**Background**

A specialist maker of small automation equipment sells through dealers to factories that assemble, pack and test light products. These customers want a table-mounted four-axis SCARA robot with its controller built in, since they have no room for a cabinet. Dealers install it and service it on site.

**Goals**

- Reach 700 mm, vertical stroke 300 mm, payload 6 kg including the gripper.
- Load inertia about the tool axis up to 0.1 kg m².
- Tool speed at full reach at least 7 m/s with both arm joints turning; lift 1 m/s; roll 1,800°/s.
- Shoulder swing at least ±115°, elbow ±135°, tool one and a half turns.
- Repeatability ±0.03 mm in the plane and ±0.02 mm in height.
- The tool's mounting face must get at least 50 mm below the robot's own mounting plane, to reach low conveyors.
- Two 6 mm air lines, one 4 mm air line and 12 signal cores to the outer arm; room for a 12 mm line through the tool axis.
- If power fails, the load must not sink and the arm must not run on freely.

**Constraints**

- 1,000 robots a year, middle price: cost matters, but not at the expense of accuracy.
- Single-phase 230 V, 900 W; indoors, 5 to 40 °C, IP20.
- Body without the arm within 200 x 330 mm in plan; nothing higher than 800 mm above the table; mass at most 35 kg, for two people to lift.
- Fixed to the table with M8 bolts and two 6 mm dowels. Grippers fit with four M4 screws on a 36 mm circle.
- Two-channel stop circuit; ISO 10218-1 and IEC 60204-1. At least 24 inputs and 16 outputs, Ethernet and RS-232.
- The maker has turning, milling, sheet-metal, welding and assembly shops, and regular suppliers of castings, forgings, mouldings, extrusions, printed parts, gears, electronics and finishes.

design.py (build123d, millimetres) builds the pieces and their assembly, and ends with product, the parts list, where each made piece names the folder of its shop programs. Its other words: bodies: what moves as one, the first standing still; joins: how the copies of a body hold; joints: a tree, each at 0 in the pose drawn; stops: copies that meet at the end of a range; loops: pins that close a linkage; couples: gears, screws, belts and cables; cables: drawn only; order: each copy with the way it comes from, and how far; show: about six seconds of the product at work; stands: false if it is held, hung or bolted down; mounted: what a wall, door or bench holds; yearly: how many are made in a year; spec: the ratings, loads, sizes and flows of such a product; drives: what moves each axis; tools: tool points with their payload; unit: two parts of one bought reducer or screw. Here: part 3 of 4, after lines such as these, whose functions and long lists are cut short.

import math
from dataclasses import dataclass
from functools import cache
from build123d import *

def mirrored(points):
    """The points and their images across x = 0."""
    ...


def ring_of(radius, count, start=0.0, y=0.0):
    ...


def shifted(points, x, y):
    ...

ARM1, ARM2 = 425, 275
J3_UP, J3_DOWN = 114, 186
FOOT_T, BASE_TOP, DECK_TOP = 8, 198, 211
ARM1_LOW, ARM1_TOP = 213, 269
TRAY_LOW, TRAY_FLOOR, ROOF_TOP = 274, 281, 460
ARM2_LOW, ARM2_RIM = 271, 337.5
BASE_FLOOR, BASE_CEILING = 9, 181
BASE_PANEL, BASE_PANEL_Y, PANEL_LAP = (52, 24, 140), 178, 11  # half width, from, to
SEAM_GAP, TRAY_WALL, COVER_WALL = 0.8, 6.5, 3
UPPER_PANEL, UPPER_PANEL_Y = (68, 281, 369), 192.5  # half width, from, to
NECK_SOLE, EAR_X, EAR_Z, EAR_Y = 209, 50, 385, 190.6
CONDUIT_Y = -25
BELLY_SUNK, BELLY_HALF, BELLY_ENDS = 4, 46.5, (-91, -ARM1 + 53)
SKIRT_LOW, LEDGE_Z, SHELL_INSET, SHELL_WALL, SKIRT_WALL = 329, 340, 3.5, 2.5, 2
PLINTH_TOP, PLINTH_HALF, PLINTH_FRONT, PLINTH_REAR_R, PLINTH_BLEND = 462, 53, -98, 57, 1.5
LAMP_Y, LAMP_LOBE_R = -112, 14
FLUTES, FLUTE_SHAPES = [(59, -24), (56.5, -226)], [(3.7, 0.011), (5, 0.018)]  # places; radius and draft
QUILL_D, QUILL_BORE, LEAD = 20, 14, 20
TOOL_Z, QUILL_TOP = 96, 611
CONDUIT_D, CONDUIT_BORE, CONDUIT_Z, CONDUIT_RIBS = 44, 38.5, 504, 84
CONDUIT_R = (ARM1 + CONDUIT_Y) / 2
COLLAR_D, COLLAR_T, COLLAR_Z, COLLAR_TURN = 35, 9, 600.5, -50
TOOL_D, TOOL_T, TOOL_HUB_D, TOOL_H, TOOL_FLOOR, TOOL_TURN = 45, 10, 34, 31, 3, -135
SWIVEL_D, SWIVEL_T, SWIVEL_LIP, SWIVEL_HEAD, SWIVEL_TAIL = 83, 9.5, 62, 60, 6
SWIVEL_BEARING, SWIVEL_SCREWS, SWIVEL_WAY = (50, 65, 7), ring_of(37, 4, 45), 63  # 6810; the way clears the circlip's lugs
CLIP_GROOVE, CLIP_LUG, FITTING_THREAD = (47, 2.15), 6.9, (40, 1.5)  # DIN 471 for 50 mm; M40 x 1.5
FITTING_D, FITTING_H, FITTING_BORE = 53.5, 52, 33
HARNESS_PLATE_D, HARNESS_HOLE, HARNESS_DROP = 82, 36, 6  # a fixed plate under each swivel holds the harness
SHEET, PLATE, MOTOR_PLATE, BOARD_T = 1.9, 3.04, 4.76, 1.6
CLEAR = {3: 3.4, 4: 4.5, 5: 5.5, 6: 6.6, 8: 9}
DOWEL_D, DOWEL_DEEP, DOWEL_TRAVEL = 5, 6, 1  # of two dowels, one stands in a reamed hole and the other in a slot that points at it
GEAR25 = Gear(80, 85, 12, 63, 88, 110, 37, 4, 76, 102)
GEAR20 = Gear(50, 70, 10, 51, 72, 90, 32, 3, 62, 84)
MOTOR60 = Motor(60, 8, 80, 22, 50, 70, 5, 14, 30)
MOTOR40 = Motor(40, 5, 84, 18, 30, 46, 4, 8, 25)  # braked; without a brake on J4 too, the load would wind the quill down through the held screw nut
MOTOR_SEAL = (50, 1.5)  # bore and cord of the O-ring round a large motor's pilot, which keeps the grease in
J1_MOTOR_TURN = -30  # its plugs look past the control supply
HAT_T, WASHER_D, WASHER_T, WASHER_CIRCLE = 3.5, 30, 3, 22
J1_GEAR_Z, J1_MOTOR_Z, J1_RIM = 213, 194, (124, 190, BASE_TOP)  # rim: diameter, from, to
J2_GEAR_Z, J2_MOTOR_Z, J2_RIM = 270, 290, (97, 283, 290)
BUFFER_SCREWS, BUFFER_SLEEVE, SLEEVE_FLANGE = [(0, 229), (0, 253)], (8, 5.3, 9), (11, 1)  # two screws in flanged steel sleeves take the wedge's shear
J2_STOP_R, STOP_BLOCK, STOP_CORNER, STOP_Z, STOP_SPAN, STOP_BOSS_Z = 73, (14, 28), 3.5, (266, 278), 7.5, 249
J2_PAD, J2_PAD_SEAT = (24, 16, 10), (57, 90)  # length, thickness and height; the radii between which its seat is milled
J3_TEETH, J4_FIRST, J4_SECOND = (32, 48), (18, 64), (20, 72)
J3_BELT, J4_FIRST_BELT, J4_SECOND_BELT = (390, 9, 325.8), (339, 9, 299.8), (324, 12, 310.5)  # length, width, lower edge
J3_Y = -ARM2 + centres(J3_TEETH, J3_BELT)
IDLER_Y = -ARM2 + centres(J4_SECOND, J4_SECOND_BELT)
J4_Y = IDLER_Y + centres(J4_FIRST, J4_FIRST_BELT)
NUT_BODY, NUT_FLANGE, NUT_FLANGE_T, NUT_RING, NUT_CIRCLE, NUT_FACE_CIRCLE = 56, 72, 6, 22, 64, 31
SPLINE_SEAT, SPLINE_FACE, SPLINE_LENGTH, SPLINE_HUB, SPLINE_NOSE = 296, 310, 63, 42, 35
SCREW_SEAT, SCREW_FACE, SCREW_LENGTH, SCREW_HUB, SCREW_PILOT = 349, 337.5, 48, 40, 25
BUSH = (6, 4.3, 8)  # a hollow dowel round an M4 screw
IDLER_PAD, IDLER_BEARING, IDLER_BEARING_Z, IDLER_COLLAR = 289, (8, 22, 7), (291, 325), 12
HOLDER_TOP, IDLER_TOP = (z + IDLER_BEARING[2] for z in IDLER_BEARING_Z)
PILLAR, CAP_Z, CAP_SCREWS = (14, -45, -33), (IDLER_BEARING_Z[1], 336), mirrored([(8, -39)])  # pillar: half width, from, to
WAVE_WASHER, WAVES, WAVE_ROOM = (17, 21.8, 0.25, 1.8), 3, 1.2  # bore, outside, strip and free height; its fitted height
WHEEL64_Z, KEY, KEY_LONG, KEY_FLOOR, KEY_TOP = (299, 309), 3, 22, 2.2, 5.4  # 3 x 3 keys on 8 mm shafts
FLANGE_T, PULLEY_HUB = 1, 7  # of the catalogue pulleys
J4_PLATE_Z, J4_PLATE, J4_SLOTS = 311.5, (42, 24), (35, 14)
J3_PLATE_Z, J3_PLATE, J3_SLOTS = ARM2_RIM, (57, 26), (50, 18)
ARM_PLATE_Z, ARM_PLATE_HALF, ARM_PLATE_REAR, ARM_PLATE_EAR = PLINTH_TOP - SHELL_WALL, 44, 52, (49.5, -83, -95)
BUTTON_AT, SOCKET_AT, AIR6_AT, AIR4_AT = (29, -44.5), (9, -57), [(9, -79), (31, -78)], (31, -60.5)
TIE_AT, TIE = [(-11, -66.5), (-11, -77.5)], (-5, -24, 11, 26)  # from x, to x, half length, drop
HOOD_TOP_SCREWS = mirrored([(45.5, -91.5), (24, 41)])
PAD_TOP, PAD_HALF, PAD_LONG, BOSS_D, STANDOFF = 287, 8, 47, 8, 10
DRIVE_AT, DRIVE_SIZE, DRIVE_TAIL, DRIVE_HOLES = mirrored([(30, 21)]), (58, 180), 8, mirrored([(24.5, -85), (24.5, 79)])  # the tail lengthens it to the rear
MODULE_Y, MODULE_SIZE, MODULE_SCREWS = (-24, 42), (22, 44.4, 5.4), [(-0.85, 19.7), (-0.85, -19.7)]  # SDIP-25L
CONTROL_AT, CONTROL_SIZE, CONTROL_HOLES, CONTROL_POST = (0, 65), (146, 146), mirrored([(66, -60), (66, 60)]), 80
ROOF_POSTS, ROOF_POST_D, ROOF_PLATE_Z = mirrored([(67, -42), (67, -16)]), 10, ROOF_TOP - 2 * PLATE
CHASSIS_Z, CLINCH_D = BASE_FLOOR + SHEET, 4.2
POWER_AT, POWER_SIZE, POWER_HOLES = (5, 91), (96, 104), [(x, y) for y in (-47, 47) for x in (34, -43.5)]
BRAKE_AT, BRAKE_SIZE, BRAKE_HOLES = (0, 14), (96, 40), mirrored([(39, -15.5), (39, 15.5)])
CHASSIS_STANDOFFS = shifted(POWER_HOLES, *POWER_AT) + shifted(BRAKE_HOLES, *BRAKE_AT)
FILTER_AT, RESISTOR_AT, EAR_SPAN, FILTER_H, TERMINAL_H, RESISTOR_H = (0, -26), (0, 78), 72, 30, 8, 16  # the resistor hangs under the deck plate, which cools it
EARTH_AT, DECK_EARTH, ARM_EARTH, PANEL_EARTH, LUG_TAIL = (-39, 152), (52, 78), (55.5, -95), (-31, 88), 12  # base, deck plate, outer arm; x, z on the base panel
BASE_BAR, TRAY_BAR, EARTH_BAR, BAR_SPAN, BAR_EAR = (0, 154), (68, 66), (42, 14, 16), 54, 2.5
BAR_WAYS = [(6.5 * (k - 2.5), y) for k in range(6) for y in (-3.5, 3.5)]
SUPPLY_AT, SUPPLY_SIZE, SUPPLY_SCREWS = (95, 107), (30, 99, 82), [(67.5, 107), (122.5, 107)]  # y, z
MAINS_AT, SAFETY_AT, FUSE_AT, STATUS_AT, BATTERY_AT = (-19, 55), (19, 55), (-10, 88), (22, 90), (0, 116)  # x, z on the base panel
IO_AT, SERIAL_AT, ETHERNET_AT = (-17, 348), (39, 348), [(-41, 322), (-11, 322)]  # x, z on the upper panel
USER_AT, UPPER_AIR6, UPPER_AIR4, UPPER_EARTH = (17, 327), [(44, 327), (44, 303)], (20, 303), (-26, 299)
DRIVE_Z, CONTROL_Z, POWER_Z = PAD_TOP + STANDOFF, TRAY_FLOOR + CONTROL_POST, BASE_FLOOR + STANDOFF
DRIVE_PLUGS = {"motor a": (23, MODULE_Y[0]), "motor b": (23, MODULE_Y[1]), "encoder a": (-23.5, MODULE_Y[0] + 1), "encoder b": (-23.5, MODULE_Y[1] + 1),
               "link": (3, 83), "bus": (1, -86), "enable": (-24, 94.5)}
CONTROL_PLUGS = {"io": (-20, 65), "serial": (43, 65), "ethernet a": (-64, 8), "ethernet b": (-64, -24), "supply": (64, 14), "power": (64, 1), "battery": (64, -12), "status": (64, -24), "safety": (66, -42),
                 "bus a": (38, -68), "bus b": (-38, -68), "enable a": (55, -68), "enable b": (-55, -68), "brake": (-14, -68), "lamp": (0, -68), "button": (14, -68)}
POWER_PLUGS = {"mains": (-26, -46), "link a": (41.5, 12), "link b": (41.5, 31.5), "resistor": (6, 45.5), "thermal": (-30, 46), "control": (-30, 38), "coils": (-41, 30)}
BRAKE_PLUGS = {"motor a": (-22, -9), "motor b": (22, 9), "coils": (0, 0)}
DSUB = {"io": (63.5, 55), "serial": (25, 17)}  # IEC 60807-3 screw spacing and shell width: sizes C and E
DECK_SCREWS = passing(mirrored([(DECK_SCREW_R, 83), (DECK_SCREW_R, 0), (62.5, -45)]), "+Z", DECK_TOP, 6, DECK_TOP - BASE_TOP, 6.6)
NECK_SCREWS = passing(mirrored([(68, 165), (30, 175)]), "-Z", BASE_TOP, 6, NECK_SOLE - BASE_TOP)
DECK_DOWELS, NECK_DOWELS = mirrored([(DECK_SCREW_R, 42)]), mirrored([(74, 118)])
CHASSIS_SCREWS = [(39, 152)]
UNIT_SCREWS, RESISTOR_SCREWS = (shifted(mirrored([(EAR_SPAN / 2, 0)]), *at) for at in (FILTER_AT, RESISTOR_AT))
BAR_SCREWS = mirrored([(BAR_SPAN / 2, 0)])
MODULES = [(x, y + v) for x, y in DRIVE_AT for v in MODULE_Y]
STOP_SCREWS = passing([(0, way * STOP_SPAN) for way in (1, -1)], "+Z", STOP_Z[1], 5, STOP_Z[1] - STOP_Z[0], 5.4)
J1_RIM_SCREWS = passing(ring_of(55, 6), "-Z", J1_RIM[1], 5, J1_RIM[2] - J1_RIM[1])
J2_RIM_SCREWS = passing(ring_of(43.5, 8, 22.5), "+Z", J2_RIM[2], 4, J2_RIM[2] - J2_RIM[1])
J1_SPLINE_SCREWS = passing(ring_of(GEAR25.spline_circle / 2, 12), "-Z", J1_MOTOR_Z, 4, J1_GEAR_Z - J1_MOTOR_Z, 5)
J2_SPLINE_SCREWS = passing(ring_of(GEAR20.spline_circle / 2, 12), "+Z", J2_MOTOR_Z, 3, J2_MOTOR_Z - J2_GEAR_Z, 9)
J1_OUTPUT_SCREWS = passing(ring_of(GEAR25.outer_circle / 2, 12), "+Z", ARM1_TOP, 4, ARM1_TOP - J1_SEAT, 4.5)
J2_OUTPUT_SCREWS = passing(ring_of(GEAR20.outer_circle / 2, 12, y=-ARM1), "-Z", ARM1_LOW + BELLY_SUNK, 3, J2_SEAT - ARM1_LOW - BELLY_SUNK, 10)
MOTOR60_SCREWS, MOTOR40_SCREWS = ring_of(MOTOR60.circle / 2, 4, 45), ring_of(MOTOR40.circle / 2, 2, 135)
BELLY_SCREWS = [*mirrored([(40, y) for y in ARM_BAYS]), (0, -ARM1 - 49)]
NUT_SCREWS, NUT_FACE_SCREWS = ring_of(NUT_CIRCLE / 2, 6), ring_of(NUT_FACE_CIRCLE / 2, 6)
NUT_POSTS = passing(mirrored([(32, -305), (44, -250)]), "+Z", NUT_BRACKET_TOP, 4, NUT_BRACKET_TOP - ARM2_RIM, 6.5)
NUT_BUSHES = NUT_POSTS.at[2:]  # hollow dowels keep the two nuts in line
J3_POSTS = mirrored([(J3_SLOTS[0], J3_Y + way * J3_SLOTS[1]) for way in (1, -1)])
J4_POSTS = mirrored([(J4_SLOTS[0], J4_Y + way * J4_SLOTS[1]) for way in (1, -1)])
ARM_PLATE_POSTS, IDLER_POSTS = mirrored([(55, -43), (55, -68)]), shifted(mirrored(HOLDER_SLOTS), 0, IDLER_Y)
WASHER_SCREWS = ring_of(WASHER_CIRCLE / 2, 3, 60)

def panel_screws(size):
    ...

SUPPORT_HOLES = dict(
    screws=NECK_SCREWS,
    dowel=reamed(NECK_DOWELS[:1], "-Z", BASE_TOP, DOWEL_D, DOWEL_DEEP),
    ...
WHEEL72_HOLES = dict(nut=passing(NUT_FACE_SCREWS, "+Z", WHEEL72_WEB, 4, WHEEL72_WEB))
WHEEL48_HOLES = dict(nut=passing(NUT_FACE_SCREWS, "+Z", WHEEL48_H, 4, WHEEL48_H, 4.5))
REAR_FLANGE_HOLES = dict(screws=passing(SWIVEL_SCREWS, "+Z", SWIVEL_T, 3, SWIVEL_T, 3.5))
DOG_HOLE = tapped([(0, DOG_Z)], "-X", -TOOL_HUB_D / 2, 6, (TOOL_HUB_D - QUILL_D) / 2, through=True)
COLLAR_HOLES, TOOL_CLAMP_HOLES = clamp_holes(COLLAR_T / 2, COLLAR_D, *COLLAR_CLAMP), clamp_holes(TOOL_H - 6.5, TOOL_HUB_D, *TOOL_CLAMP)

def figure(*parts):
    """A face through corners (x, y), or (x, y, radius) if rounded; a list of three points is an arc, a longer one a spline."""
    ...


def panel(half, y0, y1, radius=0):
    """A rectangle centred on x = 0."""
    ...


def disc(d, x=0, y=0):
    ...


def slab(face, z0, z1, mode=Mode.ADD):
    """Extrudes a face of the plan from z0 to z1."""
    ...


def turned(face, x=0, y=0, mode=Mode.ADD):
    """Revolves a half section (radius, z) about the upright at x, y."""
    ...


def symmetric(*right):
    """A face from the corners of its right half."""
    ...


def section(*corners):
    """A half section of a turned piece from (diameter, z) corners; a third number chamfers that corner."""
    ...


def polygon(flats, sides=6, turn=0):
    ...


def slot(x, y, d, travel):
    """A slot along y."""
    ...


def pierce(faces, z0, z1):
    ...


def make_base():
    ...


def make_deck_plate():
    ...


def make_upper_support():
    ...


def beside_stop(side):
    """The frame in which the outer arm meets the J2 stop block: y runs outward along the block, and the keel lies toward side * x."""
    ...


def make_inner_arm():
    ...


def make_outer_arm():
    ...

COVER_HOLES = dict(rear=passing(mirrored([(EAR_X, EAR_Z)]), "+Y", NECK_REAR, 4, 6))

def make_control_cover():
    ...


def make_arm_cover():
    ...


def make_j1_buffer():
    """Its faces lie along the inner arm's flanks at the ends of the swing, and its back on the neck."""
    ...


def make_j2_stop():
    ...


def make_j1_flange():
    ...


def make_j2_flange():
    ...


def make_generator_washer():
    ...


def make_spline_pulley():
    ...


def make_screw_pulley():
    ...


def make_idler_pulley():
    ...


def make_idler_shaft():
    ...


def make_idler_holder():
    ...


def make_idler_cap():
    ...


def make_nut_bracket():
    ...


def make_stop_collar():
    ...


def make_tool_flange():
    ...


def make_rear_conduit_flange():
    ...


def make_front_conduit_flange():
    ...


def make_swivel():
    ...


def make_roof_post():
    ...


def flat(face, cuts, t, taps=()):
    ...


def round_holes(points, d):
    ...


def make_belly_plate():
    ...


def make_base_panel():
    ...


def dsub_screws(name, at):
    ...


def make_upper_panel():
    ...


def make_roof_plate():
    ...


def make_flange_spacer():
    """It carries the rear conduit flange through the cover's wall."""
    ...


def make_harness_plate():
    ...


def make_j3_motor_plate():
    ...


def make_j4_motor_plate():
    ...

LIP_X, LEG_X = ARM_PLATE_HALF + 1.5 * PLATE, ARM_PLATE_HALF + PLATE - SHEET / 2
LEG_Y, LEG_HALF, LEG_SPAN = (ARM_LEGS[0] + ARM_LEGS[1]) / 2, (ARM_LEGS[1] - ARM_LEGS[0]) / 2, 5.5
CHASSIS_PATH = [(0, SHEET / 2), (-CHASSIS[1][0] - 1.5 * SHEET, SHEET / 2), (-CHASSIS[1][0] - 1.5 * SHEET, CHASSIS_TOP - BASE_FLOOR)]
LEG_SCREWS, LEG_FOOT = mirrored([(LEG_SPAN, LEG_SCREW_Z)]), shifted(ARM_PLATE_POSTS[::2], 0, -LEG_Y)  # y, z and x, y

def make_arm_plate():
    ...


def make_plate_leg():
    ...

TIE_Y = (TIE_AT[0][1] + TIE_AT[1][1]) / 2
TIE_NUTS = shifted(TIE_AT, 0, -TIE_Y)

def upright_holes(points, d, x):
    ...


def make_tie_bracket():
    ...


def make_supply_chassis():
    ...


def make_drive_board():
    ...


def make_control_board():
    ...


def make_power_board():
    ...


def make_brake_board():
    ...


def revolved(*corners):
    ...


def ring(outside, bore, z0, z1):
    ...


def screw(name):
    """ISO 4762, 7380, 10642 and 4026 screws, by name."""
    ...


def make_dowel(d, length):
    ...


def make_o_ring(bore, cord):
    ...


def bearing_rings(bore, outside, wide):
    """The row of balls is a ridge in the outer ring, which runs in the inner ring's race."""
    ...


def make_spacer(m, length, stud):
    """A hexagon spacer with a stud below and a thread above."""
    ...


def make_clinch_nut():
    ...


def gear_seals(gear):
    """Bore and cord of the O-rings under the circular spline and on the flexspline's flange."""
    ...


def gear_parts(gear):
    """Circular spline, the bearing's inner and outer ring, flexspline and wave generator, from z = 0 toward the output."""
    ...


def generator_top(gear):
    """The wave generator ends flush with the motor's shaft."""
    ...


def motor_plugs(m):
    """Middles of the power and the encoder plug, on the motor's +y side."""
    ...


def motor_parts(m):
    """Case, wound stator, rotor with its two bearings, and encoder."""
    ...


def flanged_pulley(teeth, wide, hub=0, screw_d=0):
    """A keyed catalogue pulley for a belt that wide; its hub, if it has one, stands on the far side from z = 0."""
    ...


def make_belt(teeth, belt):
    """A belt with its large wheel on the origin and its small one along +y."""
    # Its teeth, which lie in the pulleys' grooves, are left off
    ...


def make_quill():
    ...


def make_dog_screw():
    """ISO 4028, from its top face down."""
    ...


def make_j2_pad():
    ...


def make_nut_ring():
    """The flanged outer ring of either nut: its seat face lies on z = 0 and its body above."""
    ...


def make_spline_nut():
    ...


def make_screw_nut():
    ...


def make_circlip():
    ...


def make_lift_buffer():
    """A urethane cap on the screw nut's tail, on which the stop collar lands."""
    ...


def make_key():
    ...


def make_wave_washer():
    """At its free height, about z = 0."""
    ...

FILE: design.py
def make_buffer_sleeve():
    (d, bore, long), (flange, thick) = BUFFER_SLEEVE, SLEEVE_FLANGE
    return revolved((bore, 0), (d, 0), (d, long - thick), (flange, long - thick), (flange, long), (bore, long))

def make_conduit():
    """One half of the corrugated hose's arch, about the arch's middle."""
    with BuildPart() as hose:
        revolve(Pos(Y=CONDUIT_R) * (disc(CONDUIT_D) - disc(CONDUIT_BORE)), Axis.X, 90)
        r = CONDUIT_D / 2
        groove = Solid.revolve(Plane.XZ * figure((r - 1.5, -0.9), (r + 0.3, -1.4), (r + 0.3, 1.4), (r - 1.5, 0.9)), 360, Axis.Z)
        add([Rot(X=180 * (k + 0.5) / CONDUIT_RIBS) * Pos(Y=CONDUIT_R) * groove for k in range(CONDUIT_RIBS // 2)], mode=Mode.SUBTRACT)
    return hose.part


def make_fitting():
    """A straight conduit gland: thread, spanner flats, and a barrel with two catches."""
    stop, nut = CONDUIT_Z - ROOF_TOP - SWIVEL_T, 11.5
    first = stop + math.pi * CONDUIT_R / CONDUIT_RIBS / 2
    barb = [(CONDUIT_D + 0.7, first + 0.8), (CONDUIT_D - 1, first), (CONDUIT_D - 1, first - 0.6), (CONDUIT_D + 0.3, first - 0.6)]  # it catches the first corrugation
    with BuildPart() as gland:
        turned(section((FITTING_BORE, -12), (FITTING_THREAD[0], -12, 1), (FITTING_THREAD[0], 0), (FITTING_D + 1, 0), (FITTING_D + 1, nut, 0.6), (FITTING_D - 4, nut), (FITTING_D - 4, nut + 2),
                       (FITTING_D, nut + 2, 0.5), (FITTING_D, FITTING_H, 1), (CONDUIT_D + 2.4, FITTING_H), *barb, (CONDUIT_D + 0.1, stop), (FITTING_BORE, stop)))
        slab(disc(70) - polygon(FITTING_D - 1, 8, 22.5), 0, nut, Mode.SUBTRACT)
        for start, z in ((150, 19), (-55, 33)):
            catch = figure((FITTING_D / 2 - 1.4, z), (FITTING_D, z), (FITTING_D, z + 9), (FITTING_D / 2 - 1.4, z + 9))
            revolve(Rot(Z=start) * (Plane.XZ * catch), Axis.Z, 100, mode=Mode.SUBTRACT)
    return gland.part


LANES = ring_of(12.2, 10, 18) + ring_of(4.6, 4, 45)  # the cables' places in the conduit: across, and outward from its arch
LANE_D, INSERT_Z = (6, 6, 5, 5, 5, 5.5, 5.5, 5, 3, 4, 4.2, 5, 4.2, 4.2), (-2.5, SHEET + 2.5)


def make_cable_insert():
    """The rubber grommet in a harness plate, which grips each cable."""
    # Each hole is slit to the rim, so that a cable goes in with its plugs on
    with BuildPart() as insert:
        slab(disc(HARNESS_HOLE + 0.8), *INSERT_Z)
        slab(disc(HARNESS_HOLE + 5), SHEET, INSERT_Z[1])
        pierce([disc(d, *at) for d, at in zip(LANE_D, LANES)], *INSERT_Z)
    return insert.part


PANEL_DEPTH = 16  # how far the threaded barrels reach behind a panel's face


def make_lock_nut(d):
    return flat(polygon({12: 14, 14: 17, 16: 19, 20: 23}[d]), [disc(d)], 3)


def air_parts(tube_d):
    """A push-in bulkhead union and its release ring."""
    d = tube_d + 8
    with BuildPart() as union:
        turned(section((tube_d, -PANEL_DEPTH), (d, -PANEL_DEPTH, 0.5), (d, 8), (d - 1.5, 9), (d - 1.5, 12, 0.6), (tube_d, 12)))
        slab(polygon(d + tube_d / 2) - disc(d - 1), 0, 4.5)
    return union.part, revolved((tube_d, 12), (tube_d + 2.5, 12), (tube_d + 2.5, 13.5), (tube_d + 6, 13.5), (tube_d + 6, 16, 0.5), (tube_d, 16))


def make_socket(d, proud):
    """A round panel socket with a keyed insert."""
    with BuildPart() as socket:
        turned(section((0, -PANEL_DEPTH), (d, -PANEL_DEPTH, 0.5), (d, 0), (d + 3.5, 0), (d + 3.5, 3, 0.5), (d + 1, 3), (d + 1, proud, 0.5), (d - 3, proud), (d - 3, -2), (0, -2)))
        slab(panel(1, d / 2 - 3, d / 2 - 1), -2, proud - 1)
        pierce(round_holes(ring_of(d / 5, 4, 45), 1.6), -8, 0)
    return socket.part


def make_bezel(d, high):
    return revolved((0, -PANEL_DEPTH), (12, -PANEL_DEPTH, 0.5), (12, 0), (d, 0), (d, high, 0.5), (0, high))


FUSE_DEPTH, FUSE_TAIL = 34, 9


def make_fuse_holder():
    """A panel holder for a 5 x 20 cartridge; a coin turns its cap."""
    with BuildPart() as holder:
        turned(section((0, -FUSE_DEPTH), (FUSE_TAIL, -FUSE_DEPTH), (FUSE_TAIL, -PANEL_DEPTH), (12, -PANEL_DEPTH, 0.5), (12, 0), (15, 0), (15, 3, 0.5), (11, 3), (11, 6, 0.5), (0, 6)))
        slab(panel(6, -0.8, 0.8), 4.5, 6, Mode.SUBTRACT)
    return holder.part


def make_lens():
    with BuildPart() as lens:
        turned(figure((0, 6), (8, 6), [(7.6, 12), (5.3, 17.2), (0, 19.5)]))
    return lens.part


def make_dsub(name):
    span, wide = DSUB[name]
    with BuildPart() as plug:
        slab(panel(span / 2 + 3, -6.2, 6.2, 1), -SHEET - 4, -SHEET)
        slab(panel(wide / 2 + 1, -5, 5, 1), -SHEET - 10, -SHEET - 4)
        slab(symmetric((wide / 2 - 1.3, -4, 2), (wide / 2, 4, 2)), -SHEET, 4)
        slab(symmetric((wide / 2 - 2, -3.3, 1.5), (wide / 2 - 0.8, 3.3, 1.5)), 2.5, 4, Mode.SUBTRACT)
        pierce(round_holes(dsub_screws(name, (0, 0)), 3), -8, 0)
    return plug.part


def make_eared_unit(wide, high):
    """A mains filter or a braking resistor, between two mounting ears."""
    with BuildPart() as unit:
        slab(panel(EAR_SPAN / 2 - 6, -wide / 2, wide / 2, 2), 0, high)
        slab(panel(EAR_SPAN / 2 + 5, -6, 6, 3), 0, 2.2)
        pierce(round_holes(mirrored([(EAR_SPAN / 2, 0)]), CLEAR[4]), 0, 3)
    return unit.part


def make_supply():
    """An enclosed 24 V supply with a ribbed lid; its back lies on x = 0."""
    deep, long, high = SUPPLY_SIZE
    with BuildPart() as unit:
        Box(deep, long, high, align=(Align.MIN, Align.CENTER, Align.CENTER))
        with Locations(*[(deep, 0, 8 * k) for k in range(-4, 5)]):
            Box(2, long - 30, 3, mode=Mode.SUBTRACT)
        upright_holes(shifted(SUPPLY_SCREWS, -SUPPLY_AT[0], -SUPPLY_AT[1]), 3, 0)
    return unit.part


def make_battery():
    with BuildPart() as holder:
        slab(panel(26, -9, 9, 3), -SHEET - 19, -SHEET)
        pierce(round_holes(mirrored([(20, 0)]), 3), -SHEET - 8, 0)
    return holder.part


MODULE_ROWS = 12.6
SIGNAL_PINS = (20.75, 18.4, 14.8, 12.45, 10.1, 6.5, 4.15, 0.55, -1.8, -4.15, -7.75, -10.1, -13.7, -16.05, -18.4, -20.75)
POWER_PINS = (-20.7, -16, -11.3, -6.6, -0.1, 6.4, 11.1, 15.8, 20.5)


def make_module():
    """An SDIP-25L three-phase power module; its two rows of pins rise to the board."""
    # The pins go on through the board's holes, where they are soldered
    (wide, long, thick), root = MODULE_SIZE, 3.4
    with BuildPart() as module:
        slab(panel(wide / 2, -long / 2, long / 2, 1), 0, thick)
        pierce([slot(x, y + math.copysign(2, y), CLEAR[3], 4) for x, y in MODULE_SCREWS], 0, thick)
        for side, row in ((1, POWER_PINS), (-1, SIGNAL_PINS)):
            with Locations(*[(side * (MODULE_ROWS - 0.8), y, root) for y in row]):
                Box(2, 0.7, 0.4)
                with Locations((side * 0.8, 0, 0)):
                    Box(0.4, 0.7, STANDOFF - root, align=(Align.CENTER, Align.CENTER, Align.MIN))
    return module.part


def make_earth_bar():
    """Twelve push-in terminals on one bar, whose two ears bond it to the metal under them."""
    long, wide, high = EARTH_BAR
    with BuildPart() as bar:
        slab(panel(long / 2, -wide / 2, wide / 2, 1), 0, high)
        slab(panel(BAR_SPAN / 2 + 5, -5, 5, 3), 0, BAR_EAR)
        pierce(round_holes(BAR_SCREWS, CLEAR[4]), 0, BAR_EAR)
        pierce(round_holes(BAR_WAYS, 3.5), high - 1, high)
    return bar.part


def make_earth_lug():
    return flat(figure([(-4, 0), (0, 4), (4, 0)], (2, -LUG_TAIL), (-2, -LUG_TAIL)), [disc(4.3)], 0.8)


# ================================================================ Where things stand
ELBOW, WRIST, FLIP = Pos(Y=-ARM1), Pos(Y=-ARM1 - ARM2), Rot(Y=180)
AT_J1_GEAR, AT_J2_GEAR = Pos(Z=J1_GEAR_Z), ELBOW * Pos(Z=J2_GEAR_Z) * FLIP
AT_WASHERS = [AT_J1_GEAR * Pos(Z=generator_top(GEAR25)), AT_J2_GEAR * Pos(Z=generator_top(GEAR20))]
AT_ROTOR60 = [Pos(Z=J1_MOTOR_Z), ELBOW * Pos(Z=J2_MOTOR_Z) * FLIP]
AT_MOTOR60 = [at * Rot(Z=turn) for at, turn in zip(AT_ROTOR60, (J1_MOTOR_TURN, 0))]
AT_J3, AT_J4, AT_IDLER = ELBOW * Pos(0, J3_Y, J3_PLATE_Z), ELBOW * Pos(0, J4_Y, J4_PLATE_Z), ELBOW * Pos(Y=IDLER_Y)
AT_ROTOR40 = [at * Pos(Z=MOTOR_PLATE) * FLIP for at in (AT_J3, AT_J4)]
AT_MOTOR40 = [at * Rot(Z=-90) for at in AT_ROTOR40]
AT_SPLINE, AT_SCREW = WRIST * Pos(Z=SPLINE_SEAT) * FLIP, WRIST * Pos(Z=SCREW_SEAT)
AT_WHEEL72, AT_WHEEL48 = WRIST * Pos(Z=SPLINE_FACE), WRIST * Pos(Z=SCREW_FACE) * FLIP
AT_SHAFT_ENDS = [at * Pos(Z=MOTOR40.shaft) for at in AT_ROTOR40]
PULLEY_LONG = J3_BELT[1] + 1 + 2 * FLANGE_T + PULLEY_HUB
AT_PINION32, AT_PINION18 = (at * Pos(Z=-PULLEY_LONG) for at in AT_SHAFT_ENDS)
AT_STOP = Pos(Y=J2_STOP_R - ARM1)
AT_J2_PADS = [ELBOW * beside_stop(side) * Pos(side * (STOP_BLOCK[0] + J2_PAD[1]) / 2, J2_STOP_R, ARM2_LOW) for side in (1, -1)]
AT_COLLAR, AT_TOOL = WRIST * Pos(Z=COLLAR_Z) * Rot(Z=COLLAR_TURN), WRIST * Pos(Z=TOOL_Z) * Rot(Z=TOOL_TURN)
AT_SWIVELS, AT_ARCH = [Pos(0, CONDUIT_Y, ROOF_TOP), ELBOW * Pos(Z=ARM_PLATE_Z)], Pos(0, CONDUIT_Y - CONDUIT_R, CONDUIT_Z)
AT_ARM_PLATE, AT_LAMP = ELBOW * Pos(Z=ARM_PLATE_Z - PLATE), ELBOW * Pos(0, LAMP_Y, PLINTH_TOP)
AT_LEGS = [ELBOW * Pos(0, LEG_Y, ARM2_RIM) * Rot(Z=turn) for turn in (0, 180)]
AT_MODULES = [Pos(*at, PAD_TOP) for at in MODULES]
AT_HARNESS = [at * Pos(Z=-walls * PLATE - HARNESS_DROP - SHEET) for at, walls in zip(AT_SWIVELS, (2, 1))]
AT_INSERTS = [AT_HARNESS[0], AT_HARNESS[1] * Pos(Z=SHEET) * Rot(X=180)]  # the arch turns the harness over
AT_TIE = AT_ARM_PLATE * Pos(0, TIE_Y, -SHEET)
SUPPLY_X = CHASSIS_PATH[1][0] + SHEET / 2


def on_top(points, z, base=Pos()):
    return [base * Pos(x, y, z) for x, y in points]


def from_below(points, z, base=Pos()):
    return [place * FLIP for place in on_top(points, z, base)]


def on_panel(y, *points):
    return [Pos(x, y + SHEET, z) * Rot(X=-90) for x, z in points]


def on_arm_plate(*points):
    return on_top(points, ARM_PLATE_Z, ELBOW)


AT_AIR6 = on_arm_plate(*AIR6_AT) + on_panel(UPPER_PANEL_Y, *UPPER_AIR6)
AT_AIR4 = on_arm_plate(AIR4_AT) + on_panel(UPPER_PANEL_Y, UPPER_AIR4)
AT_SOCKETS = on_arm_plate(SOCKET_AT) + on_panel(UPPER_PANEL_Y, USER_AT)
AT_LAMPS, AT_BUTTON = [AT_LAMP, *on_panel(BASE_PANEL_Y, STATUS_AT)], on_arm_plate(BUTTON_AT)[0]
AT_INLETS, AT_ETHERNET = on_panel(BASE_PANEL_Y, MAINS_AT, SAFETY_AT), on_panel(UPPER_PANEL_Y, *ETHERNET_AT)
AT_DSUBS, AT_BATTERY = on_panel(UPPER_PANEL_Y, IO_AT, SERIAL_AT), on_panel(BASE_PANEL_Y, BATTERY_AT)[0]
AT_FUSE, AT_PANEL_EARTHS = on_panel(BASE_PANEL_Y, FUSE_AT)[0], on_panel(BASE_PANEL_Y, PANEL_EARTH) + on_panel(UPPER_PANEL_Y, UPPER_EARTH)
AT_EARTHS = [Pos(*EARTH_AT, CHASSIS_Z) * Rot(Z=180), Pos(*DECK_EARTH, BASE_TOP) * Rot(X=180), ELBOW * Pos(*ARM_EARTH, ARM2_RIM) * Rot(Z=-90),
             *(at * Pos(Z=-SHEET) * Rot(X=180) * Rot(Z=turn) for at, turn in zip(AT_PANEL_EARTHS, (0, 90)))]
AT_BARS = [Pos(*BASE_BAR, CHASSIS_Z), Pos(*TRAY_BAR, TRAY_FLOOR) * Rot(Z=90)]
AT_BAR_WASHERS = [p for at in AT_BARS for p in on_top(BAR_SCREWS, BAR_EAR, at)]
AT_CLINCH_NUTS = [at * Pos(LEG_X - SHEET / 2, y, z - ARM2_RIM) * Rot(Y=-90) for at in AT_LEGS for y, z in LEG_SCREWS] + from_below(TIE_NUTS, 0, AT_TIE)


def behind(places, first_wall=SHEET, count=1):
    """Lock nuts' places: the first `count` are behind that wall, the others behind a panel."""
    return [at * Pos(Z=-3 - (first_wall if k < count else SHEET)) for k, at in enumerate(places)]


# Each kind of screw: its standard, and where its heads bear. ISO 4762 screws are of class 12.9; all but those of covers and earths get medium thread locker.
SCREWS = {
    "Deck screw": ("ISO4762 M6x16", DECK_SCREWS.seats()),
    "Neck screw": ("ISO4762 M6x20", on_top(NECK_SCREWS.at, NECK_SOLE)),
    "J1 flange screw": ("ISO4762 M5x20", J1_RIM_SCREWS.seats()),
    "J2 flange screw": ("ISO4762 M4x14", [ELBOW * at for at in J2_RIM_SCREWS.seats()]),
    "J1 spline screw": ("ISO4762 M4x35", J1_SPLINE_SCREWS.seats()),
    "J2 spline screw": ("ISO4762 M3x30", [ELBOW * at for at in J2_SPLINE_SCREWS.seats()]),
    "J1 output screw": ("ISO4762 M4x30", J1_OUTPUT_SCREWS.seats()),
    "J2 output screw": ("ISO4762 M3x25", J2_OUTPUT_SCREWS.seats()),
    "Large motor screw": ("ISO4762 M5x16", [p for at in AT_MOTOR60 for p in from_below(MOTOR60_SCREWS, -MOTOR60.flange_t, at)]),
    "Small motor screw": ("ISO4762 M4x10", [p for at in (AT_J3, AT_J4) for p in on_top(MOTOR40_SCREWS, MOTOR_PLATE + MOTOR40.flange_t + 0.5, at)]),
    "Shaft end screw": ("ISO4762 M4x12", [at * Pos(Z=WASHER_T) for at in AT_WASHERS]),
    "Generator screw": ("ISO4762 M3x10", [p for at in AT_WASHERS for p in on_top(WASHER_SCREWS, WASHER_T, at)]),
    "Belly screw": ("ISO7380 M3x6", from_below(BELLY_SCREWS, ARM1_LOW + BELLY_SUNK - SHEET)),
    "Nut flange screw": ("ISO4762 M4x14", [p for at in (AT_SPLINE, AT_SCREW) for p in from_below(NUT_SCREWS, -NUT_FLANGE_T, at)]),
    "Stop screw": ("ISO4762 M5x16", [AT_STOP * at for at in STOP_SCREWS.seats()]),
    "Buffer screw": ("ISO4762 M5x16", SUPPORT_HOLES["buffer"].places(-BUFFER_SLEEVE[2])),
    "Pulley screw": ("ISO4762 M4x14", [AT_WHEEL72 * at for at in WHEEL72_HOLES["nut"].seats()] + [AT_WHEEL48 * at for at in WHEEL48_HOLES["nut"].seats()]),
    "Nut bracket screw": ("ISO4762 M4x30", [ELBOW * at for at in NUT_POSTS.seats()]),
    "Holder screw": ("ISO4762 M4x16", on_top(IDLER_POSTS, HOLDER_TOP + 0.8, ELBOW)),
    "Slot screw": ("ISO4762 M4x12", on_top(J4_POSTS, J4_PLATE_Z + MOTOR_PLATE + 0.8, ELBOW) + on_top(J3_POSTS, J3_PLATE_Z + MOTOR_PLATE + 0.8, ELBOW)),
    "Idler cap screw": ("ISO4762 M4x25", on_top(CAP_SCREWS, CAP_Z[1], AT_IDLER)),
    "Pulley end screw": ("ISO7380 M3x6", [at * Pos(Z=1) for at in AT_SHAFT_ENDS]),
    "Small pulley set screw": ("ISO4026 M3x3", [AT_PINION18 * Pos(0, -7, PULLEY_LONG - PULLEY_HUB / 2) * Rot(X=90)]),
    "Large pulley set screw": ("ISO4026 M4x6", [AT_PINION32 * Pos(0, -10, PULLEY_LONG - PULLEY_HUB / 2) * Rot(X=90)]),
    "Clamp screw": ("ISO4762 M3x12", [AT_COLLAR * at for at in COLLAR_HOLES["head"].seats()]),
    "Tool clamp screw": ("ISO4762 M4x12", [AT_TOOL * at for at in TOOL_CLAMP_HOLES["head"].seats()]),
    "Arm plate screw": ("ISO4762 M4x10", on_top(ARM_PLATE_POSTS, ARM2_RIM + SHEET, ELBOW)),
    "Leg screw": ("ISO7380 M3x8", [at * Pos(ARM_PLATE_HALF + 2 * PLATE, y, z - ARM2_RIM) * Rot(Y=90) for at in AT_LEGS for y, z in LEG_SCREWS]),
    "Tie bracket screw": ("ISO7380 M3x8", on_arm_plate(*TIE_AT)),
    "Cover rim screw": ("ISO7380 M3x8", on_top(mirrored(FLUTES), LEDGE_Z, ELBOW)),
    "Cover top screw": ("ISO7380 M3x6", on_top(HOOD_TOP_SCREWS, PLINTH_TOP, ELBOW)),
    "Front flange screw": ("ISO7380 M3x16", from_below(SWIVEL_SCREWS, 0, AT_HARNESS[1])),
    "Rear flange screw": ("ISO4762 M3x25", [AT_SWIVELS[0] * at for at in REAR_FLANGE_HOLES["screws"].seats()]),
    "Cover rear screw": ("ISO7380 M4x10", [Pos(x, EAR_Y + COVER_WALL + 0.35, z) * Rot(X=-90) for x, z in COVER_HOLES["rear"].at]),
    "Panel screw": ("ISO7380 M4x10", on_panel(BASE_PANEL_Y, *panel_screws(BASE_PANEL)) + on_panel(UPPER_PANEL_Y, *panel_screws(UPPER_PANEL))),
    "Module screw": ("ISO4762 M3x12", on_top(SUPPORT_HOLES["modules"].at, PAD_TOP + MODULE_SIZE[2])),
    "Board screw": ("ISO4762 M3x6", on_top(SUPPORT_HOLES["boards"].at, DRIVE_Z + BOARD_T) + on_top(CHASSIS_STANDOFFS, POWER_Z + BOARD_T)),
    "Control board screw": ("ISO4762 M4x8", on_top(shifted(CONTROL_HOLES, *CONTROL_AT), CONTROL_Z + BOARD_T)),
    "Post foot screw": ("ISO4762 M4x14", SUPPORT_HOLES["roof"].seats()),
    "Post top screw": ("ISO10642 M4x10", on_top(ROOF_POSTS, ROOF_PLATE_Z + PLATE)),
    "Chassis screw": ("ISO4762 M4x8", on_top(CHASSIS_SCREWS, CHASSIS_Z)),
    "Earth screw": ("ISO4762 M4x8", [at * Pos(Z=1.3) for at in AT_EARTHS[:3]]),
    "Earth bar screw": ("ISO4762 M4x10", [at * Pos(Z=0.5) for at in AT_BAR_WASHERS]),
    "Panel earth screw": ("ISO7380 M4x8", AT_PANEL_EARTHS),
    "Unit screw": ("ISO4762 M4x10", on_top(UNIT_SCREWS, CHASSIS_Z + 2.2)),
    "Resistor screw": ("ISO4762 M4x8", from_below(RESISTOR_SCREWS, BASE_TOP - 2.2)),
    "Supply screw": ("ISO7380 M3x6", [Pos(SUPPLY_X - SHEET, y, z) * Rot(Y=-90) for y, z in SUPPLY_SCREWS]),
    "Battery screw": ("ISO7380 M3x8", on_top(mirrored([(20, 0)]), 0, AT_BATTERY)),
}


def screws(name):
    return [place * screw(SCREWS[name][0]) for place in SCREWS[name][1]]


def copies(piece, places):
    return [place * piece for place in places]


if __name__ == "__main__":
    gear25, gear20, motor60, motor40 = gear_parts(GEAR25), gear_parts(GEAR20), motor_parts(MOTOR60), motor_parts(MOTOR40)
    air6, air4, conduit = air_parts(6), air_parts(4), make_conduit()
    idler_bearing, swivel_bearing, nut_ring = bearing_rings(*IDLER_BEARING), bearing_rings(*SWIVEL_BEARING), make_nut_ring()
    idler_seats = [AT_IDLER * Pos(Z=z) for z in IDLER_BEARING_Z]
    (small25, large25), (small20, large20) = gear_seals(GEAR25), gear_seals(GEAR20)
    assembly = Compound(children=[
        Pos() * make_base(),  # Base-1
        Pos() * make_deck_plate(),  # Deck plate-1
        Pos() * make_upper_support(),  # Upper support-1
        Pos() * make_control_cover(),  # Control cover-1
        Pos() * make_inner_arm(),  # Inner arm-1
        Pos(Z=ARM1_LOW + BELLY_SUNK - SHEET) * make_belly_plate(),  # Belly plate-1
        ELBOW * make_outer_arm(),  # Outer arm-1
        ELBOW * make_arm_cover(),  # Arm cover-1
        *copies(make_dowel(DOWEL_D, 12), on_top(DECK_DOWELS + NECK_DOWELS, BASE_TOP - 7)),  # Dowel
        Pos() * make_j1_buffer(),  # J1 buffer-1
        *copies(make_buffer_sleeve(), SUPPORT_HOLES["buffer"].places()),  # Buffer sleeve
        AT_STOP * make_j2_stop(),  # J2 stop-1
        *copies(make_j2_pad(), AT_J2_PADS),  # J2 buffer
        Pos() * make_j1_flange(),  # J1 flange-1
        ELBOW * make_j2_flange(),  # J2 flange-1
        AT_J1_GEAR * gear25[0],  # J1 circular spline-1
        AT_J1_GEAR * gear25[1],  # J1 bearing inner ring-1
        AT_J1_GEAR * gear25[2],  # J1 bearing outer ring-1
        AT_J1_GEAR * gear25[3],  # J1 flexspline-1
        AT_J1_GEAR * gear25[4],  # J1 wave generator-1
        AT_J1_GEAR * Pos(Z=0.3) * make_o_ring(*small25),  # J1 spline seal-1
        AT_J1_GEAR * Pos(Z=GEAR25.length - 0.45) * make_o_ring(*large25),  # J1 output seal-1
        AT_J2_GEAR * gear20[0],  # J2 circular spline-1
        AT_J2_GEAR * gear20[1],  # J2 bearing inner ring-1
        AT_J2_GEAR * gear20[2],  # J2 bearing outer ring-1
        AT_J2_GEAR * gear20[3],  # J2 flexspline-1
        AT_J2_GEAR * gear20[4],  # J2 wave generator-1
        AT_J2_GEAR * Pos(Z=0.3) * make_o_ring(*small20),  # J2 spline seal-1
        AT_J2_GEAR * Pos(Z=GEAR20.length - 0.45) * make_o_ring(*large20),  # J2 output seal-1
        *copies(make_generator_washer(), AT_WASHERS),  # Generator washer
        *copies(make_o_ring(*MOTOR_SEAL), [at * Pos(Z=0.6) for at in AT_MOTOR60]),  # Motor seal
        *copies(motor60[0], AT_MOTOR60),  # Large motor case
        *copies(motor60[1], AT_MOTOR60),  # Large motor stator
        *copies(motor60[2], AT_ROTOR60),  # Large motor rotor
        *copies(motor60[3], AT_MOTOR60),  # Large motor encoder
        *copies(motor40[0], AT_MOTOR40),  # Braked motor case
        *copies(motor40[1], AT_MOTOR40),  # Braked motor stator
        *copies(motor40[2], AT_ROTOR40),  # Braked motor rotor
        *copies(motor40[3], AT_MOTOR40),  # Braked motor encoder
        *copies(ring(12, 3.2, 0, 1), AT_SHAFT_ENDS),  # Pulley end washer
        AT_J3 * make_j3_motor_plate(),  # J3 motor plate-1
        AT_PINION32 * flanged_pulley(J3_TEETH[0], J3_BELT[1], 20, 4),  # J3 motor pulley-1
        WRIST * Pos(Z=J3_BELT[2]) * make_belt(J3_TEETH, J3_BELT),  # J3 belt-1
        AT_WHEEL48 * make_screw_pulley(),  # Screw pulley-1
        AT_J4 * make_j4_motor_plate(),  # J4 motor plate-1
        AT_PINION18 * flanged_pulley(J4_FIRST[0], J4_FIRST_BELT[1], 14, 3),  # J4 motor pulley-1
        AT_IDLER * Pos(Z=J4_FIRST_BELT[2]) * make_belt(J4_FIRST, J4_FIRST_BELT),  # J4 first belt-1
        AT_IDLER * make_idler_holder(),  # Idler holder-1
        AT_IDLER * make_idler_cap(),  # Idler cap-1
        *copies(ring(*BUSH[:2], -BUSH[2] / 2, BUSH[2] / 2), on_top(CAP_SCREWS, CAP_Z[0], AT_IDLER) + on_top(NUT_BUSHES, ARM2_RIM, ELBOW)),  # Hollow dowel
        *copies(idler_bearing[0], idler_seats),  # Idler bearing inner ring
        *copies(idler_bearing[1], idler_seats),  # Idler bearing outer ring
        idler_seats[1] * ring(IDLER_COLLAR, IDLER_BEARING[0] + 0.1, -1, 0),  # Idler spacer-1

        AT_IDLER * Pos(Z=IDLER_TOP + WAVE_ROOM / 2) * make_wave_washer(),  # Idler wave washer-1
        AT_IDLER * make_idler_shaft(),  # Idler shaft-1
        AT_IDLER * make_key(),  # Idler key-1
        AT_IDLER * make_idler_pulley(),  # Idler pulley-1
        AT_IDLER * Pos(Z=WHEEL64_Z[1]) * Rot(Z=-90) * flanged_pulley(J4_SECOND[0], J4_SECOND_BELT[1]),  # Idler pinion-1
        WRIST * Pos(Z=J4_SECOND_BELT[2]) * make_belt(J4_SECOND, J4_SECOND_BELT),  # J4 second belt-1
        AT_WHEEL72 * make_spline_pulley(),  # Spline pulley-1
        AT_SPLINE * nut_ring,  # Spline nut ring-1
        AT_SPLINE * make_spline_nut(),  # Spline nut-1
        AT_SCREW * nut_ring,  # Screw nut ring-1
        AT_SCREW * make_screw_nut(),  # Screw nut-1
        WRIST * make_lift_buffer(),  # Lift buffer-1
        WRIST * ring(TOOL_HUB_D, QUILL_D + 3, TOOL_Z + TOOL_H + J3_UP, SPLINE_FACE - SPLINE_LENGTH),  # Nose buffer-1
        ELBOW * make_nut_bracket(),  # Nut bracket-1
        WRIST * make_quill(),  # Quill-1
        AT_COLLAR * make_stop_collar(),  # Stop collar-1
        AT_TOOL * make_tool_flange(),  # Tool flange-1
        AT_TOOL * DOG_HOLE.places()[0] * make_dog_screw(),  # Dog screw-1
        AT_ARM_PLATE * make_arm_plate(),  # Arm plate-1
        *copies(make_plate_leg(), AT_LEGS),  # Plate leg
        AT_TIE * make_tie_bracket(),  # Tie bracket-1
        *copies(make_clinch_nut(), AT_CLINCH_NUTS),  # Clinch nut
        AT_SWIVELS[0] * make_rear_conduit_flange(),  # Rear conduit flange-1
        AT_SWIVELS[0] * Pos(Z=-PLATE) * make_flange_spacer(),  # Flange spacer-1
        AT_SWIVELS[1] * make_front_conduit_flange(),  # Front conduit flange-1
        *copies(swivel_bearing[0], AT_SWIVELS),  # Swivel bearing inner ring
        *copies(swivel_bearing[1], AT_SWIVELS),  # Swivel bearing outer ring
        *copies(make_swivel(), AT_SWIVELS),  # Swivel
        *copies(make_circlip(), AT_SWIVELS),  # Circlip
        *copies(make_fitting(), [at * Pos(Z=SWIVEL_T) * Rot(Z=turn) for at, turn in zip(AT_SWIVELS, (-45, 0))]),  # Conduit fitting
        *copies(make_harness_plate(), AT_HARNESS),  # Harness plate
        *copies(ring(6, 3.2, 0, HARNESS_DROP), [p for at in AT_HARNESS for p in on_top(SWIVEL_SCREWS, SHEET, at)]),  # Harness sleeve
        *copies(flat(polygon(5.5), [disc(3)], 2.4), from_below(SWIVEL_SCREWS, 0, AT_HARNESS[0])),  # Harness nut
        *copies(make_cable_insert(), AT_INSERTS),  # Cable clamp insert
        AT_ARCH * conduit,  # Conduit rear half-1
        AT_ARCH * Rot(Z=180) * conduit,  # Conduit front half-1
        *copies(air6[0], AT_AIR6),  # Large air union
        *copies(air6[1], AT_AIR6),  # Large release ring
        *copies(air4[0], AT_AIR4),  # Small air union
        *copies(air4[1], AT_AIR4),  # Small release ring
        *copies(make_socket(16, 5), AT_SOCKETS),  # User socket
        AT_BUTTON * make_bezel(15, 4),  # Button body-1
        AT_BUTTON * revolved((0, 4), (10, 4), (10, 9, 1), (0, 9)),  # Button cap-1
        *copies(make_bezel(18, 6), AT_LAMPS),  # Lamp body
        *copies(make_lens(), AT_LAMPS),  # Lamp lens
        AT_INLETS[0] * make_socket(20, 14),  # Mains inlet-1
        AT_FUSE * make_fuse_holder(),  # Fuse holder-1
        AT_INLETS[1] * make_socket(20, 14),  # Safety socket-1
        *copies(make_socket(20, 6), AT_ETHERNET),  # Ethernet socket
        AT_DSUBS[0] * make_dsub("io"),  # IO socket-1
        AT_DSUBS[1] * make_dsub("serial"),  # Serial socket-1
        *copies(make_spacer(3, 5, 5), on_panel(UPPER_PANEL_Y, *dsub_screws("io", IO_AT), *dsub_screws("serial", SERIAL_AT))),  # Jack post
        *copies(make_lock_nut(12), behind(AT_LAMPS, SHELL_WALL) + behind([AT_BUTTON, *AT_AIR4, AT_FUSE], PLATE, 2)),  # M12 lock nut
        *copies(make_lock_nut(14), behind(AT_AIR6, PLATE, 2)),  # M14 lock nut
        *copies(make_lock_nut(16), behind(AT_SOCKETS, PLATE)),  # M16 lock nut
        *copies(make_lock_nut(20), behind(AT_INLETS + AT_ETHERNET)),  # M20 lock nut
        Pos(Y=BASE_PANEL_Y + SHEET) * Rot(X=90) * make_base_panel(),  # Base panel-1
        Pos(Y=UPPER_PANEL_Y + SHEET) * Rot(X=90) * make_upper_panel(),  # Upper panel-1
        AT_BATTERY * make_battery(),  # Encoder battery-1
        Pos(Z=BASE_FLOOR) * make_supply_chassis(),  # Supply chassis-1
        Pos(*FILTER_AT, CHASSIS_Z) * make_eared_unit(36, FILTER_H),  # Mains filter-1
        Pos(*FILTER_AT, CHASSIS_Z + FILTER_H) * flat(panel(28, -7, 7, 1), [], TERMINAL_H),  # Filter terminals-1
        Pos(*RESISTOR_AT, BASE_TOP) * FLIP * make_eared_unit(22, RESISTOR_H),  # Braking resistor-1
        Pos(SUPPLY_X, *SUPPLY_AT) * make_supply(),  # Control supply-1
        *copies(make_earth_lug(), AT_EARTHS),  # Earth lug
        *copies(make_earth_bar(), AT_BARS),  # Earth bar
        *copies(ring(8, 4.3, 0, 0.5), [at * Pos(Z=0.8) for at in AT_EARTHS] + AT_BAR_WASHERS),  # Toothed lock washer
        *copies(flat(polygon(7), [disc(4)], 3.2), [at * Pos(Z=1.3) for at in AT_EARTHS[3:]]),  # Earth nut
        *copies(ring(CLINCH_D, 3, 0, STANDOFF), on_top(CHASSIS_STANDOFFS, BASE_FLOOR)),  # Clinch standoff
        Pos(*POWER_AT, POWER_Z) * make_power_board(),  # Power board-1
        Pos(*BRAKE_AT, POWER_Z) * make_brake_board(),  # Brake board-1
        *copies(make_module(), AT_MODULES),  # Power module
        *copies(make_spacer(3, STANDOFF, 6), SUPPORT_HOLES["boards"].places()),  # Drive spacer
        *copies(make_drive_board(), on_top(DRIVE_AT, DRIVE_Z)),  # Drive board
        *copies(make_spacer(4, CONTROL_POST, 6), on_top(shifted(CONTROL_HOLES, *CONTROL_AT), TRAY_FLOOR)),  # Control spacer
        Pos(*CONTROL_AT, CONTROL_Z) * make_control_board(),  # Control board-1
        *copies(make_roof_post(), on_top(ROOF_POSTS, TRAY_FLOOR)),  # Roof post
        Pos(Z=ROOF_PLATE_Z) * make_roof_plate(),  # Roof plate-1
        *copies(ring(9, 4.3, 0, 0.8), [at * Pos(Z=-0.8) for name in ("Holder screw", "Slot screw") for at in SCREWS[name][1]]),  # Slot washer
        *copies(ring(7, 4.3, -0.5, 0), SCREWS["Small motor screw"][1]),  # Motor washer
        *screws("Deck screw"),  # Deck screw
        *screws("Neck screw"),  # Neck screw
        *screws("J1 flange screw"),  # J1 flange screw
        *screws("J2 flange screw"),  # J2 flange screw
        *screws("J1 spline screw"),  # J1 spline screw
        *screws("J2 spline screw"),  # J2 spline screw
        *screws("J1 output screw"),  # J1 output screw
        *screws("J2 output screw"),  # J2 output screw
        *screws("Large motor screw"),  # Large motor screw
        *screws("Small motor screw"),  # Small motor screw
        *screws("Shaft end screw"),  # Shaft end screw
        *screws("Generator screw"),  # Generator screw
        *screws("Belly screw"),  # Belly screw
        *screws("Nut flange screw"),  # Nut flange screw
        *screws("Pulley screw"),  # Pulley screw
        *screws("Nut bracket screw"),  # Nut bracket screw
        *screws("Slot screw"),  # Slot screw
        *screws("Holder screw"),  # Holder screw
        *screws("Idler cap screw"),  # Idler cap screw
        *screws("Pulley end screw"),  # Pulley end screw
        *screws("Stop screw"),  # Stop screw
        *screws("Buffer screw"),  # Buffer screw
        *screws("Small pulley set screw"),  # Small pulley set screw
        *screws("Large pulley set screw"),  # Large pulley set screw
        *screws("Clamp screw"),  # Clamp screw
        *screws("Tool clamp screw"),  # Tool clamp screw
        *screws("Arm plate screw"),  # Arm plate screw
        *screws("Leg screw"),  # Leg screw
        *screws("Tie bracket screw"),  # Tie bracket screw
        *screws("Cover rim screw"),  # Cover rim screw
        *screws("Cover top screw"),  # Cover top screw
        *screws("Front flange screw"),  # Front flange screw
        *screws("Rear flange screw"),  # Rear flange screw
        *screws("Cover rear screw"),  # Cover rear screw
        *screws("Panel screw"),  # Panel screw
        *screws("Module screw"),  # Module screw
        *screws("Board screw"),  # Board screw
        *screws("Control board screw"),  # Control board screw
        *screws("Post foot screw"),  # Post foot screw
        *screws("Post top screw"),  # Post top screw
        *screws("Chassis screw"),  # Chassis screw
        *screws("Earth screw"),  # Earth screw
        *screws("Earth bar screw"),  # Earth bar screw
        *screws("Panel earth screw"),  # Panel earth screw
        *screws("Unit screw"),  # Unit screw
        *screws("Resistor screw"),  # Resistor screw
        *screws("Supply screw"),  # Supply screw
        *screws("Battery screw"),  # Battery screw
    ])


# ================================================================ Cables
def run(d, finish, *corners):
    """A cable through corners (body, x, y, z), each rounded as widely as its legs allow, up to six diameters."""
    points = [Vector(*c[1:]) for c in corners]
    legs = [b - a for a, b in zip(points, points[1:])]
    ways = [leg.normalized() for leg in legs]
    tangents = [0, *(math.tan(math.radians(a.get_angle(b)) / 2) for a, b in zip(ways, ways[1:])), 0]
    through = [(corners[0][0], points[0], ways[0])]
    for k in range(1, len(points) - 1):
        room = min(legs[i].length / (tangents[i] + tangents[i + 1] + 1e-9) for i in (k - 1, k))
        back = min(room, CONDUIT_R + 20 if "conduit" in corners[k][0] else 6 * d) * tangents[k]
        through += [(corners[k][0], points[k] - ways[k - 1] * back, ways[k - 1]), (corners[k][0], points[k] + ways[k] * back, ways[k])]
    through.append((corners[-1][0], points[-1], ways[-1]))
    kept = [p for p, q in zip(through, through[1:]) if (p[1] - q[1]).length > 2] + through[-1:]
    return {"d": d, "finish": finish, "through": [[body, [round(v, 2) for v in p], [round(v, 3) for v in way]] for body, p, way in kept]}


def fixed(*points):
    return [("pedestal", *p) for p in points]


def carried(*points):
    return [("outer arm", x, y - ARM1, z) for x, y, z in points]


def pair(finish, *corners):
    """Two cores side by side."""
    return [run(2, finish, *[(body, x + apart, y, z) for body, x, y, z in corners]) for apart in (-1.05, 1.05)]


def over(lane, start, finish):
    """From a height under the rear harness plate, loose through both swivels and the conduit, down to a height under the front one."""
    x, out = LANES[lane]
    reach = (CONDUIT_R + out) / math.cos(math.radians(15))
    arch = [("rear conduit" if u > 0 else "front conduit", x, u + CONDUIT_Y - CONDUIT_R, CONDUIT_Z + v) for u, v in ring_of(reach, 12, 15)[:6]]
    rear, front = (at.position.Z + INSERT_Z[0] for at in AT_HARNESS)
    return [*fixed((x, CONDUIT_Y + out, start), (x, CONDUIT_Y + out, rear)), *arch, *carried((x, -out, front), (x, -out, finish))]


def plug(board_at, plugs, name, z, rise):
    """A board's plug, and the corner straight above it; a motor's cable ends on top of its terminal."""
    x, y = shifted([plugs[name]], *board_at)[0]
    return fixed((x, y, z + BOARD_T + 15 * name.startswith("motor")), (x, y, z + rise))


def drive(k, name, rise=32):
    return plug(DRIVE_AT[k], DRIVE_PLUGS, name, DRIVE_Z, rise)


def forward(k, name, rise, x):
    """From a drive board's plug, out in front of the control board."""
    return drive(k, name, rise) + fixed((x, CONDUIT_Y - 4, DRIVE_Z + rise))


def at_j1_motor(plug_at, out):
    """A point that far out from the middle of one of the J1 motor's plugs."""
    return fixed(tuple((AT_MOTOR60[0] * Pos(*plug_at) * Pos(Y=out)).position))


def control(name, rise=36):
    return plug(CONTROL_AT, CONTROL_PLUGS, name, CONTROL_Z, rise)


def power(name, rise=36):
    return plug(POWER_AT, POWER_PLUGS, name, POWER_Z, rise)


def brake(name, rise):
    return plug(BRAKE_AT, BRAKE_PLUGS, name, POWER_Z, rise)


def spur(k, name, aside, rise):
    """A second lead from a motor's plug on a drive board."""
    return [(body, x, y + aside, z) for body, x, y, z in drive(k, name, rise)]


def bar(k, way, z):
    """One way of an earth bar, and the corner straight above it."""
    x, y, top = (AT_BARS[k] * Pos(*BAR_WAYS[way], EARTH_BAR[2])).position
    return fixed((x, y, top), (x, y, z))


def lug(k, out):
    """The tail of an earth lug on the pedestal, and a corner that far out from it."""
    return fixed(*(tuple((AT_EARTHS[k] * Pos(0, 1 - LUG_TAIL, z)).position) for z in (0.8, out)))


def neck(x, y, low, high):
    return fixed((x, y, low), (x, y, high))


def inside(y, at, reach):
    """The back of a panel socket, and the corner straight in front of it."""
    return fixed((at[0], y + SHEET - PANEL_DEPTH, at[1]), (at[0], reach, at[1]))


def under(at, z, top=ARM_PLATE_Z):
    return carried((*at, z), (*at, top - PANEL_DEPTH))


POWER, SIGNAL, MAINS, LOW_VOLT, AIR, EARTH = "orange rubber", "grey rubber", "black rubber", "red rubber", "blue plastic", "yellow rubber"
LIVE, NEUTRAL, FILTER_TOP = "brown rubber", "blue rubber", CHASSIS_Z + FILTER_H + TERMINAL_H
(POWER60, SIGNAL60), (POWER40, SIGNAL40) = (motor_plugs(m) for m in (MOTOR60, MOTOR40))
J3_FACE, J4_FACE, INLET_BACK, FUSE_BACK = J3_PLATE_Z + MOTOR_PLATE, J4_PLATE_Z + MOTOR_PLATE, BASE_PANEL_Y + SHEET - PANEL_DEPTH, BASE_PANEL_Y + SHEET - FUSE_DEPTH
# Each motor's cable has U, V, W, a protective conductor and a screen; the last two end on the tray's earth bar. The encoders' screens end on their plugs.
# The harness is of robot torsion cable (540 degrees a metre). Its two grommets lie 0.73 m apart, and J1 and J2 together twist it by 284 degrees at most.
CABLES = [
    run(5.5, POWER, *drive(1, "motor b", 40), *neck(-8, 132, DRIVE_Z + 40, 190), *at_j1_motor(POWER60, 40), *at_j1_motor(POWER60, 5)),
    run(5, SIGNAL, *drive(1, "encoder b"), *neck(-22, 138, DRIVE_Z + 32, 185), *fixed((30, 100, 150)), *at_j1_motor(SIGNAL60, 35), *at_j1_motor(SIGNAL60, 5)),
    run(5.5, POWER, *drive(1, "motor a", 40), *fixed((-7, -36, DRIVE_Z + 62)), *over(6, 400, 428), *carried((-POWER60[0], POWER60[1] + 1, 402), (-POWER60[0], POWER60[1] + 1, J2_MOTOR_Z - POWER60[2] + 7))),
    run(5, SIGNAL, *forward(1, "encoder a", 30, -46), *over(7, 410, 432), *carried((-SIGNAL60[0], SIGNAL60[1], 408), (-SIGNAL60[0], SIGNAL60[1], J2_MOTOR_Z - SIGNAL60[2] + 6))),
    run(5, POWER, *drive(0, "motor a", 36), *fixed((30, -34, DRIVE_Z + 56)), *over(3, 415, 424),
        *carried((-33, -40, 424), (-33, -88, 424), (-25, -106, J3_FACE - POWER40[2]), (-25, J3_Y - POWER40[0] + 7.5, J3_FACE - POWER40[2]))),
    run(5, SIGNAL, *drive(0, "encoder a", 28), *fixed((2, -26, DRIVE_Z + 52)), *over(4, 405, 417),
        *carried((-39, -36, 417), (-39, -84, 417), (-51, -112, J3_FACE - SIGNAL40[2]), (-51, J3_Y - SIGNAL40[0], J3_FACE - SIGNAL40[2]), (-30, J3_Y - SIGNAL40[0], J3_FACE - SIGNAL40[2]))),
    run(5, POWER, *forward(0, "motor b", 46, 42), *over(2, 420, 402), *carried((-25, -30, 400), (-25, -50, J4_FACE - POWER40[2]), (-25, J4_Y - POWER40[0] + 7.5, J4_FACE - POWER40[2]))),
    run(5, SIGNAL, *forward(0, "encoder b", 40, 16), *over(11, 410, J4_FACE - SIGNAL40[2]), *carried((-25, -44, J4_FACE - SIGNAL40[2]), (-25, J4_Y - SIGNAL40[0] + 6.5, J4_FACE - SIGNAL40[2]))),
    *pair(LOW_VOLT, *control("brake"), *over(12, 405, 404), *carried((26, -50, 404), (26, -98, 404), (5, -108, 404), (5, J3_Y + MOTOR40.frame / 2, 404))),
    *pair(LOW_VOLT, *carried((0, J3_Y + MOTOR40.frame / 2, 385), (0, J4_Y - MOTOR40.frame / 2, 385))),
    *pair(LOW_VOLT, *control("lamp"), *over(10, 410, 423.5), *under((0, LAMP_Y), 423.5, PLINTH_TOP)),
    *pair(LOW_VOLT, *control("button"), *over(13, 415, 430), *under(BUTTON_AT, 430)),
    run(5.5, MAINS, *inside(UPPER_PANEL_Y, USER_AT, 156), *fixed((USER_AT[0], 156, 418)), *over(5, 425, 414), *under(SOCKET_AT, 414)),
